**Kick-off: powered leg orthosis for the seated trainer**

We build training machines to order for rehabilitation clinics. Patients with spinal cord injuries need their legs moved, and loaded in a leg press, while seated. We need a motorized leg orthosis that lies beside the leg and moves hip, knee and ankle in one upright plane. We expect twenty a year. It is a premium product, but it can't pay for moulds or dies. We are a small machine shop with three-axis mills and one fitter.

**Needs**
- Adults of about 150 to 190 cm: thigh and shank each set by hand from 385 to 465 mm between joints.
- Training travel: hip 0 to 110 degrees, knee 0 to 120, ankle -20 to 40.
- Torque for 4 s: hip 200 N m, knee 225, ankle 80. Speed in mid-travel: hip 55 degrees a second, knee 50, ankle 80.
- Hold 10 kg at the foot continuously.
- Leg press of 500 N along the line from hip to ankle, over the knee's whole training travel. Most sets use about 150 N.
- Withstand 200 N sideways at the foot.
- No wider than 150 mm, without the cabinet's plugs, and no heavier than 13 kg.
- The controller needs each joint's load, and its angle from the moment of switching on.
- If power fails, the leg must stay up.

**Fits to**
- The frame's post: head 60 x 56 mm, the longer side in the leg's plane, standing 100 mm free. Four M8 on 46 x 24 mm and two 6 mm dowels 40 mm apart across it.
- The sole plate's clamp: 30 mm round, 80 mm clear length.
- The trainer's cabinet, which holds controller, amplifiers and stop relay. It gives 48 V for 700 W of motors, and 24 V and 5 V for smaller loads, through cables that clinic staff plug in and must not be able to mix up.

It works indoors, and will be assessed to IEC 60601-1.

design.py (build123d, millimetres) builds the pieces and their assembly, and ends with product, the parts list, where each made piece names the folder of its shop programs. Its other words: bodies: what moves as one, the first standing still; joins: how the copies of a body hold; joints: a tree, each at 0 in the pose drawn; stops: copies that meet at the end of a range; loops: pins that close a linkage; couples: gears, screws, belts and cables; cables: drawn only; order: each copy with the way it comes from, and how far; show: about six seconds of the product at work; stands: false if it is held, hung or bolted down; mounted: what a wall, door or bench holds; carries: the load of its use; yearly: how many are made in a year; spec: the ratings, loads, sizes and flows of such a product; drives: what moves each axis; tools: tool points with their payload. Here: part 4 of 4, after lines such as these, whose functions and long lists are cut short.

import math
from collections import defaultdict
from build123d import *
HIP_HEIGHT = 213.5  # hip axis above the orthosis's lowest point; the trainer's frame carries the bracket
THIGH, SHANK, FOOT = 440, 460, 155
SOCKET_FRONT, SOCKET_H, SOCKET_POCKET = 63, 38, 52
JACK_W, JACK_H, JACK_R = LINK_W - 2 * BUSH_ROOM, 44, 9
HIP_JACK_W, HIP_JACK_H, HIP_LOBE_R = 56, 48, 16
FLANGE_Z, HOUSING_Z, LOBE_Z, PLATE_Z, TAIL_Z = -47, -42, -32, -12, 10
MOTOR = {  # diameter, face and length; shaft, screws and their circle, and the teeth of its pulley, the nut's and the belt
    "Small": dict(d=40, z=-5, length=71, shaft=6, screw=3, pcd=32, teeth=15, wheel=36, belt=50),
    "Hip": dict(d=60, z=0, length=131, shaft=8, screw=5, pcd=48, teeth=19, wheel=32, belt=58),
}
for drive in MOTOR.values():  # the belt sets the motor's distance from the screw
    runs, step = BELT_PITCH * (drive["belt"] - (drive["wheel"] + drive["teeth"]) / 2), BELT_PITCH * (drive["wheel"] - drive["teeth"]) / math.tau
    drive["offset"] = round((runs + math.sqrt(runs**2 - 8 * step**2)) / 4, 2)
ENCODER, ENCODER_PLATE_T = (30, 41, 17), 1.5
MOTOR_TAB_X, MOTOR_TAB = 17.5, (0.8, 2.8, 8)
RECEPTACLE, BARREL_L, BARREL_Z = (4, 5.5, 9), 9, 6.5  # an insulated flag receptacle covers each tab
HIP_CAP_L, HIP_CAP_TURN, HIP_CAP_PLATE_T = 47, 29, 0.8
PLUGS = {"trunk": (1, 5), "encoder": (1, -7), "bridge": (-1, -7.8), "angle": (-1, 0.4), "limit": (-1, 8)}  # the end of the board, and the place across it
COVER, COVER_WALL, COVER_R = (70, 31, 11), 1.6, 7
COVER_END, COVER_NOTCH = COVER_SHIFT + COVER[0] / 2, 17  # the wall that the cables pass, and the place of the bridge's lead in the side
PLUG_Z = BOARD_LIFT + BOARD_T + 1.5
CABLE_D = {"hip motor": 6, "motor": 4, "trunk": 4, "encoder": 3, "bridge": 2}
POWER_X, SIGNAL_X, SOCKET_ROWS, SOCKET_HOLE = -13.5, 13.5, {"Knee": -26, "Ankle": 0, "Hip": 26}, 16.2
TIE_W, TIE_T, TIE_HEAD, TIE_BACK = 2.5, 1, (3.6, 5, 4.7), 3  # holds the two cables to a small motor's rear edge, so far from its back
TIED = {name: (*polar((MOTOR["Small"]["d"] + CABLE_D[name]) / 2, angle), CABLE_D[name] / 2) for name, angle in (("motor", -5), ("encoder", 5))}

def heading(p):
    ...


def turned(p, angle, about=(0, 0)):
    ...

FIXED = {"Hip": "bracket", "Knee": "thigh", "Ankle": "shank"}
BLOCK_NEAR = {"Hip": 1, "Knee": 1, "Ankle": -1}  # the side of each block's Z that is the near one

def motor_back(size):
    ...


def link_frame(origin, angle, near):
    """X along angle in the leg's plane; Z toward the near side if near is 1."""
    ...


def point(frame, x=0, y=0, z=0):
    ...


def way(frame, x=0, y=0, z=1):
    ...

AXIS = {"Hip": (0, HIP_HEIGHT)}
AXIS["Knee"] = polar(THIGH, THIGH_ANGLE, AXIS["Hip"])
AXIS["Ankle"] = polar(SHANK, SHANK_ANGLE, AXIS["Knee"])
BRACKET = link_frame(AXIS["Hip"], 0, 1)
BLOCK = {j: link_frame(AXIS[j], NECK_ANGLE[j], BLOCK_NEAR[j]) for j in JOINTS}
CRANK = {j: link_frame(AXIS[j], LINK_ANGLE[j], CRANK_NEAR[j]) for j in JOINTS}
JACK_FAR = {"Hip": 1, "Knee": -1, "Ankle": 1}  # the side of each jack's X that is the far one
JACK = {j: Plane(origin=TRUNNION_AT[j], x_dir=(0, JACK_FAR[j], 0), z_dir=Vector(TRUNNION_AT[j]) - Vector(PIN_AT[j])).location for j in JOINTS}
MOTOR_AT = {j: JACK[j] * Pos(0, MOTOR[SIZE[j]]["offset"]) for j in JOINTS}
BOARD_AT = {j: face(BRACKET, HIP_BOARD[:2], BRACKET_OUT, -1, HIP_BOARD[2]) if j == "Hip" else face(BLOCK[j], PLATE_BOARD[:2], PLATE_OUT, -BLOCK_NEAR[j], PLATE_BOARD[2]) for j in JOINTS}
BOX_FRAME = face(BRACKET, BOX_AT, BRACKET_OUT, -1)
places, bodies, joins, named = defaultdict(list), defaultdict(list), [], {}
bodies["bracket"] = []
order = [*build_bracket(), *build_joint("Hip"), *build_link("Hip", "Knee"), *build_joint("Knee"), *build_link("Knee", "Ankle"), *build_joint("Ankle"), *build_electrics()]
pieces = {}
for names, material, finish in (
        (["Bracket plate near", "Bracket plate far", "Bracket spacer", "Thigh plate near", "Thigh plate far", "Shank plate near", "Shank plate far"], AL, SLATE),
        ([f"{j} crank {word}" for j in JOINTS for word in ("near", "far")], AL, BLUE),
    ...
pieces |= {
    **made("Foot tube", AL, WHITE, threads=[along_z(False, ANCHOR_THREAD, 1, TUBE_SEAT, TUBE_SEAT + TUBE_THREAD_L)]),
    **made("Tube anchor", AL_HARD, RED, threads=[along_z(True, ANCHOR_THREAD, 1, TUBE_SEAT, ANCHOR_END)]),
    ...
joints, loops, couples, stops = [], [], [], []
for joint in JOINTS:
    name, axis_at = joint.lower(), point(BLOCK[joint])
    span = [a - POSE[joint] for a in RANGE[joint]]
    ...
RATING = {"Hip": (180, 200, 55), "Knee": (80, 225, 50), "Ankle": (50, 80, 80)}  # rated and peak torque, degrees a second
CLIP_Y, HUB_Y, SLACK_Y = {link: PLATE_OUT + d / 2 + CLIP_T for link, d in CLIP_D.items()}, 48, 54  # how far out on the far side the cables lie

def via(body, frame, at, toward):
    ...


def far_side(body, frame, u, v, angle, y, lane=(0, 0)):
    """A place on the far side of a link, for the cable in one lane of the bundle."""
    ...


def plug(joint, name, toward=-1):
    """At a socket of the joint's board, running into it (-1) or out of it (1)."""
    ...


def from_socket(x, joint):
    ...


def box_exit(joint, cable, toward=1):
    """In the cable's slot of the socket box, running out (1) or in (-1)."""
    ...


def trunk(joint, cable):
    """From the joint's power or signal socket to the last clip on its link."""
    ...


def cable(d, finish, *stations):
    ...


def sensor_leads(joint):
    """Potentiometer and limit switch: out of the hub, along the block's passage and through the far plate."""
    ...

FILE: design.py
def bridge_start(joint):
    jack, side, height = f"{joint.lower()} jack", JACK_FAR[joint], HIP_JACK_H if joint == "Hip" else JACK_H
    return [via(jack, JACK[joint], (0, -17.6, HOUSING_Z + 1.3), (0, -1, 0.1)), via(jack, JACK[joint], (0, -height / 2 - 1, HOUSING_Z + 1.8), (0, -1, 0))]


def link_cables(joint):
    body, frame, jack, side, back = FIXED[joint], BLOCK[joint], f"{joint.lower()} jack", JACK_FAR[joint], motor_back("Small")
    motor, across = MOTOR_AT[joint], -BLOCK_NEAR[joint]
    board = lambda at, toward: via(body, BOARD_AT[joint], at, toward)
    slot = lambda name: board((COVER_END + 2, PLUGS[name][1], PLUG_Z), (-1, 0, 0))
    tied = lambda name, toward: via(jack, motor, (side * TIED[name][0], TIED[name][1], back - TIE_BACK), (0, 0, toward))
    flag_z = back + ENCODER_PLATE_T + BARREL_Z
    split = via(jack, motor, (side * TIED["motor"][0], TIED["motor"][1] - 0.5, back + 3), (0, -0.3, 1))  # the jacket ends, and a core goes to each tab
    barrel = lambda k: via(jack, motor, (k * MOTOR_TAB_X, -BARREL_L, flag_z), (0, 1, 0))
    return [
        cable(CABLE_D["motor"], "black", *trunk(joint, "motor"), far_side(body, frame, 172, 8, 270, CLIP_Y[body] + 3),
              tied("motor", 1), split),
        cable(1.6, "red", split, via(jack, motor, (side * 25, -9, flag_z), (0.2 * side, -1, 0)), via(jack, motor, (side * 21.5, -15, flag_z), (-side, 0, 0)), barrel(side)),
        cable(1.6, "black", split, via(jack, motor, (side * 20, -13, flag_z + 2), (-0.6 * side, -1, 0)), via(jack, motor, (0, -18.5, flag_z + 1), (-side, 0, 0)), barrel(-side)),
        cable(CABLE_D["trunk"], "grey", *trunk(joint, "trunk"), far_side(body, frame, 165, 40, 168, CLIP_Y[body] + 1), slot("trunk"), plug(joint, "trunk")),
        cable(CABLE_D["encoder"], "grey", via(jack, motor, (side * ENCODER[0] / 2, 6, back + 14), (side, -0.4, -0.8)), tied("encoder", -1), far_side(body, frame, 165, 6, 95, CLIP_Y[body] + 5),
              board((COVER_END + 15, PLUGS["encoder"][1] - across * 12, PLUG_Z + 5), (0, across, 0)), slot("encoder"), plug(joint, "encoder")),
        cable(CABLE_D["bridge"], "grey", *bridge_start(joint), via(jack, JACK[joint], (side * 14, -30, HOUSING_Z + 6), (side, 0, 0.3)), far_side(body, frame, 122, 62, 260, CLIP_Y[body] + 2),
              board((COVER_NOTCH, across * COVER[1] / 2, PLUG_Z), (0, -across, 0)), board((2, across * 8, PLUG_Z + 3.2), (-1, 0, 0)),
              board((-27, 8, PLUG_Z + 3.2), (-1, 0, 0)), board((-33, 1.5, PLUG_Z + 1.5), (0, -1, 0)), plug(joint, "bridge")),
        *sensor_leads(joint)]


def hip_cables():
    jack, motor, cap, r = "hip jack", MOTOR_AT["Hip"], motor_back("Hip") + HIP_CAP_L / 2, MOTOR["Hip"]["d"] / 2
    at_cap = lambda out, across, z, toward: via(jack, motor, (*turned((r + out, across), HIP_CAP_TURN), cap + z), (*turned(toward[:2], HIP_CAP_TURN), toward[2]))
    loop = lambda k: [  # the service loop: 50 more cable than the jack's swing asks at either end of the range
        far_side("bracket", BRACKET, 141 - 10 * k, -138 - 8 * k, -72, 55 - 4 * k), far_side("bracket", BRACKET, 182 - 3 * k, -193 - 7 * k, -12, 66 - 3 * k),
        at_cap(30, -16, 12 * k - 24, (0, 1, 0.8)), at_cap(0, 10, 12 * k - 6, (-1, 0, 0))]
    box = lambda at, toward: via("bracket", BOX_FRAME, at, toward)
    return [
        cable(CABLE_D["hip motor"], "black", from_socket(POWER_X, "Hip"), box((6, 18, 10), (1, 0, 0)), box_exit("Hip", "hip motor"), *loop(0)),
        cable(2.5, "grey", from_socket(SIGNAL_X, "Hip"), box((7, 38, 9), (-1, 0.1, -0.2)), plug("Hip", "trunk")),
        cable(1.6, "grey", from_socket(SIGNAL_X, "Hip"), box((14, 33, 9), (0, 0.3, -1)), plug("Hip", "encoder")),  # the Hall signals
        cable(CABLE_D["encoder"], "grey", plug("Hip", "encoder", 1), box((20, 33, 5), (1, 0, 0)), box_exit("Hip", "encoder"), *loop(1)),
        cable(CABLE_D["bridge"], "grey", *bridge_start("Hip"), via("bracket", BRACKET, (36, -173, -14), (-0.6, 0, -1)), via("bracket", BRACKET, (25.5, -172, -36), (0, 0.1, -1)),
              far_side("bracket", BRACKET, 40, -160, 70, 43), far_side("bracket", BRACKET, 43, -106, 88, 43), box_exit("Hip", "bridge", -1), box((-12, -6, 2), (0, -1, 0)), box((-1, -33, 4), (1, 0, 0)), plug("Hip", "bridge")),
        *sensor_leads("Hip")]


cables = [*hip_cables(), *link_cables("Knee"), *link_cables("Ankle")]

product = {
    "name": "Leg orthosis",
    "yearly": 20,
    "pieces": pieces,
    "bodies": dict(bodies),
    "joins": joins,
    "joints": joints,
    "stops": stops,
    "loops": loops,
    "couples": couples,
    "drives": [{"joint": j.lower(), "by": [named[j, "motor"], named[j, "shaft"]], "rated": rated, "peak": peak, "speed": speed, "brake": j == "Hip"} for j, (rated, peak, speed) in RATING.items()],
    "tools": [{"on": "Foot tube-1", "at": point(CRANK["Ankle"], (SOCKET_FRONT + FOOT) / 2), "payload_kg": 10}],  # a heavy patient's leg weighs 16 kg, and the seat bears part of it; its spread weight stands as one load at the foot
    "cables": cables,
    "order": order,
    "show": [
        {"move": {"hip": 26, "knee": 45, "ankle": -20}, "seconds": 1.2},
        {"move": {"hip": -33, "knee": -64, "ankle": 10}, "seconds": 2.8},
        {"move": {"ankle": 40}, "seconds": 0.6},
        {"move": {"hip": 0, "knee": 0, "ankle": 0}, "seconds": 1.7}],
    "stands": False,
    "mounted": ["Bracket spacer-1"],
    "carries": [{"on": ["Foot tube-1"], "newtons": 500, "way": way(link_frame(AXIS["Ankle"], heading((-AXIS["Ankle"][0], HIP_HEIGHT - AXIS["Ankle"][1])), 1), -1, 0, 0)}],  # the leg press
    "spec": {"volts": 48, "watts": 700, "loads": [{"joint": j.lower(), "newton_metres": peak} for j, (_, peak, _) in RATING.items()],
             "grams": 10500},
}
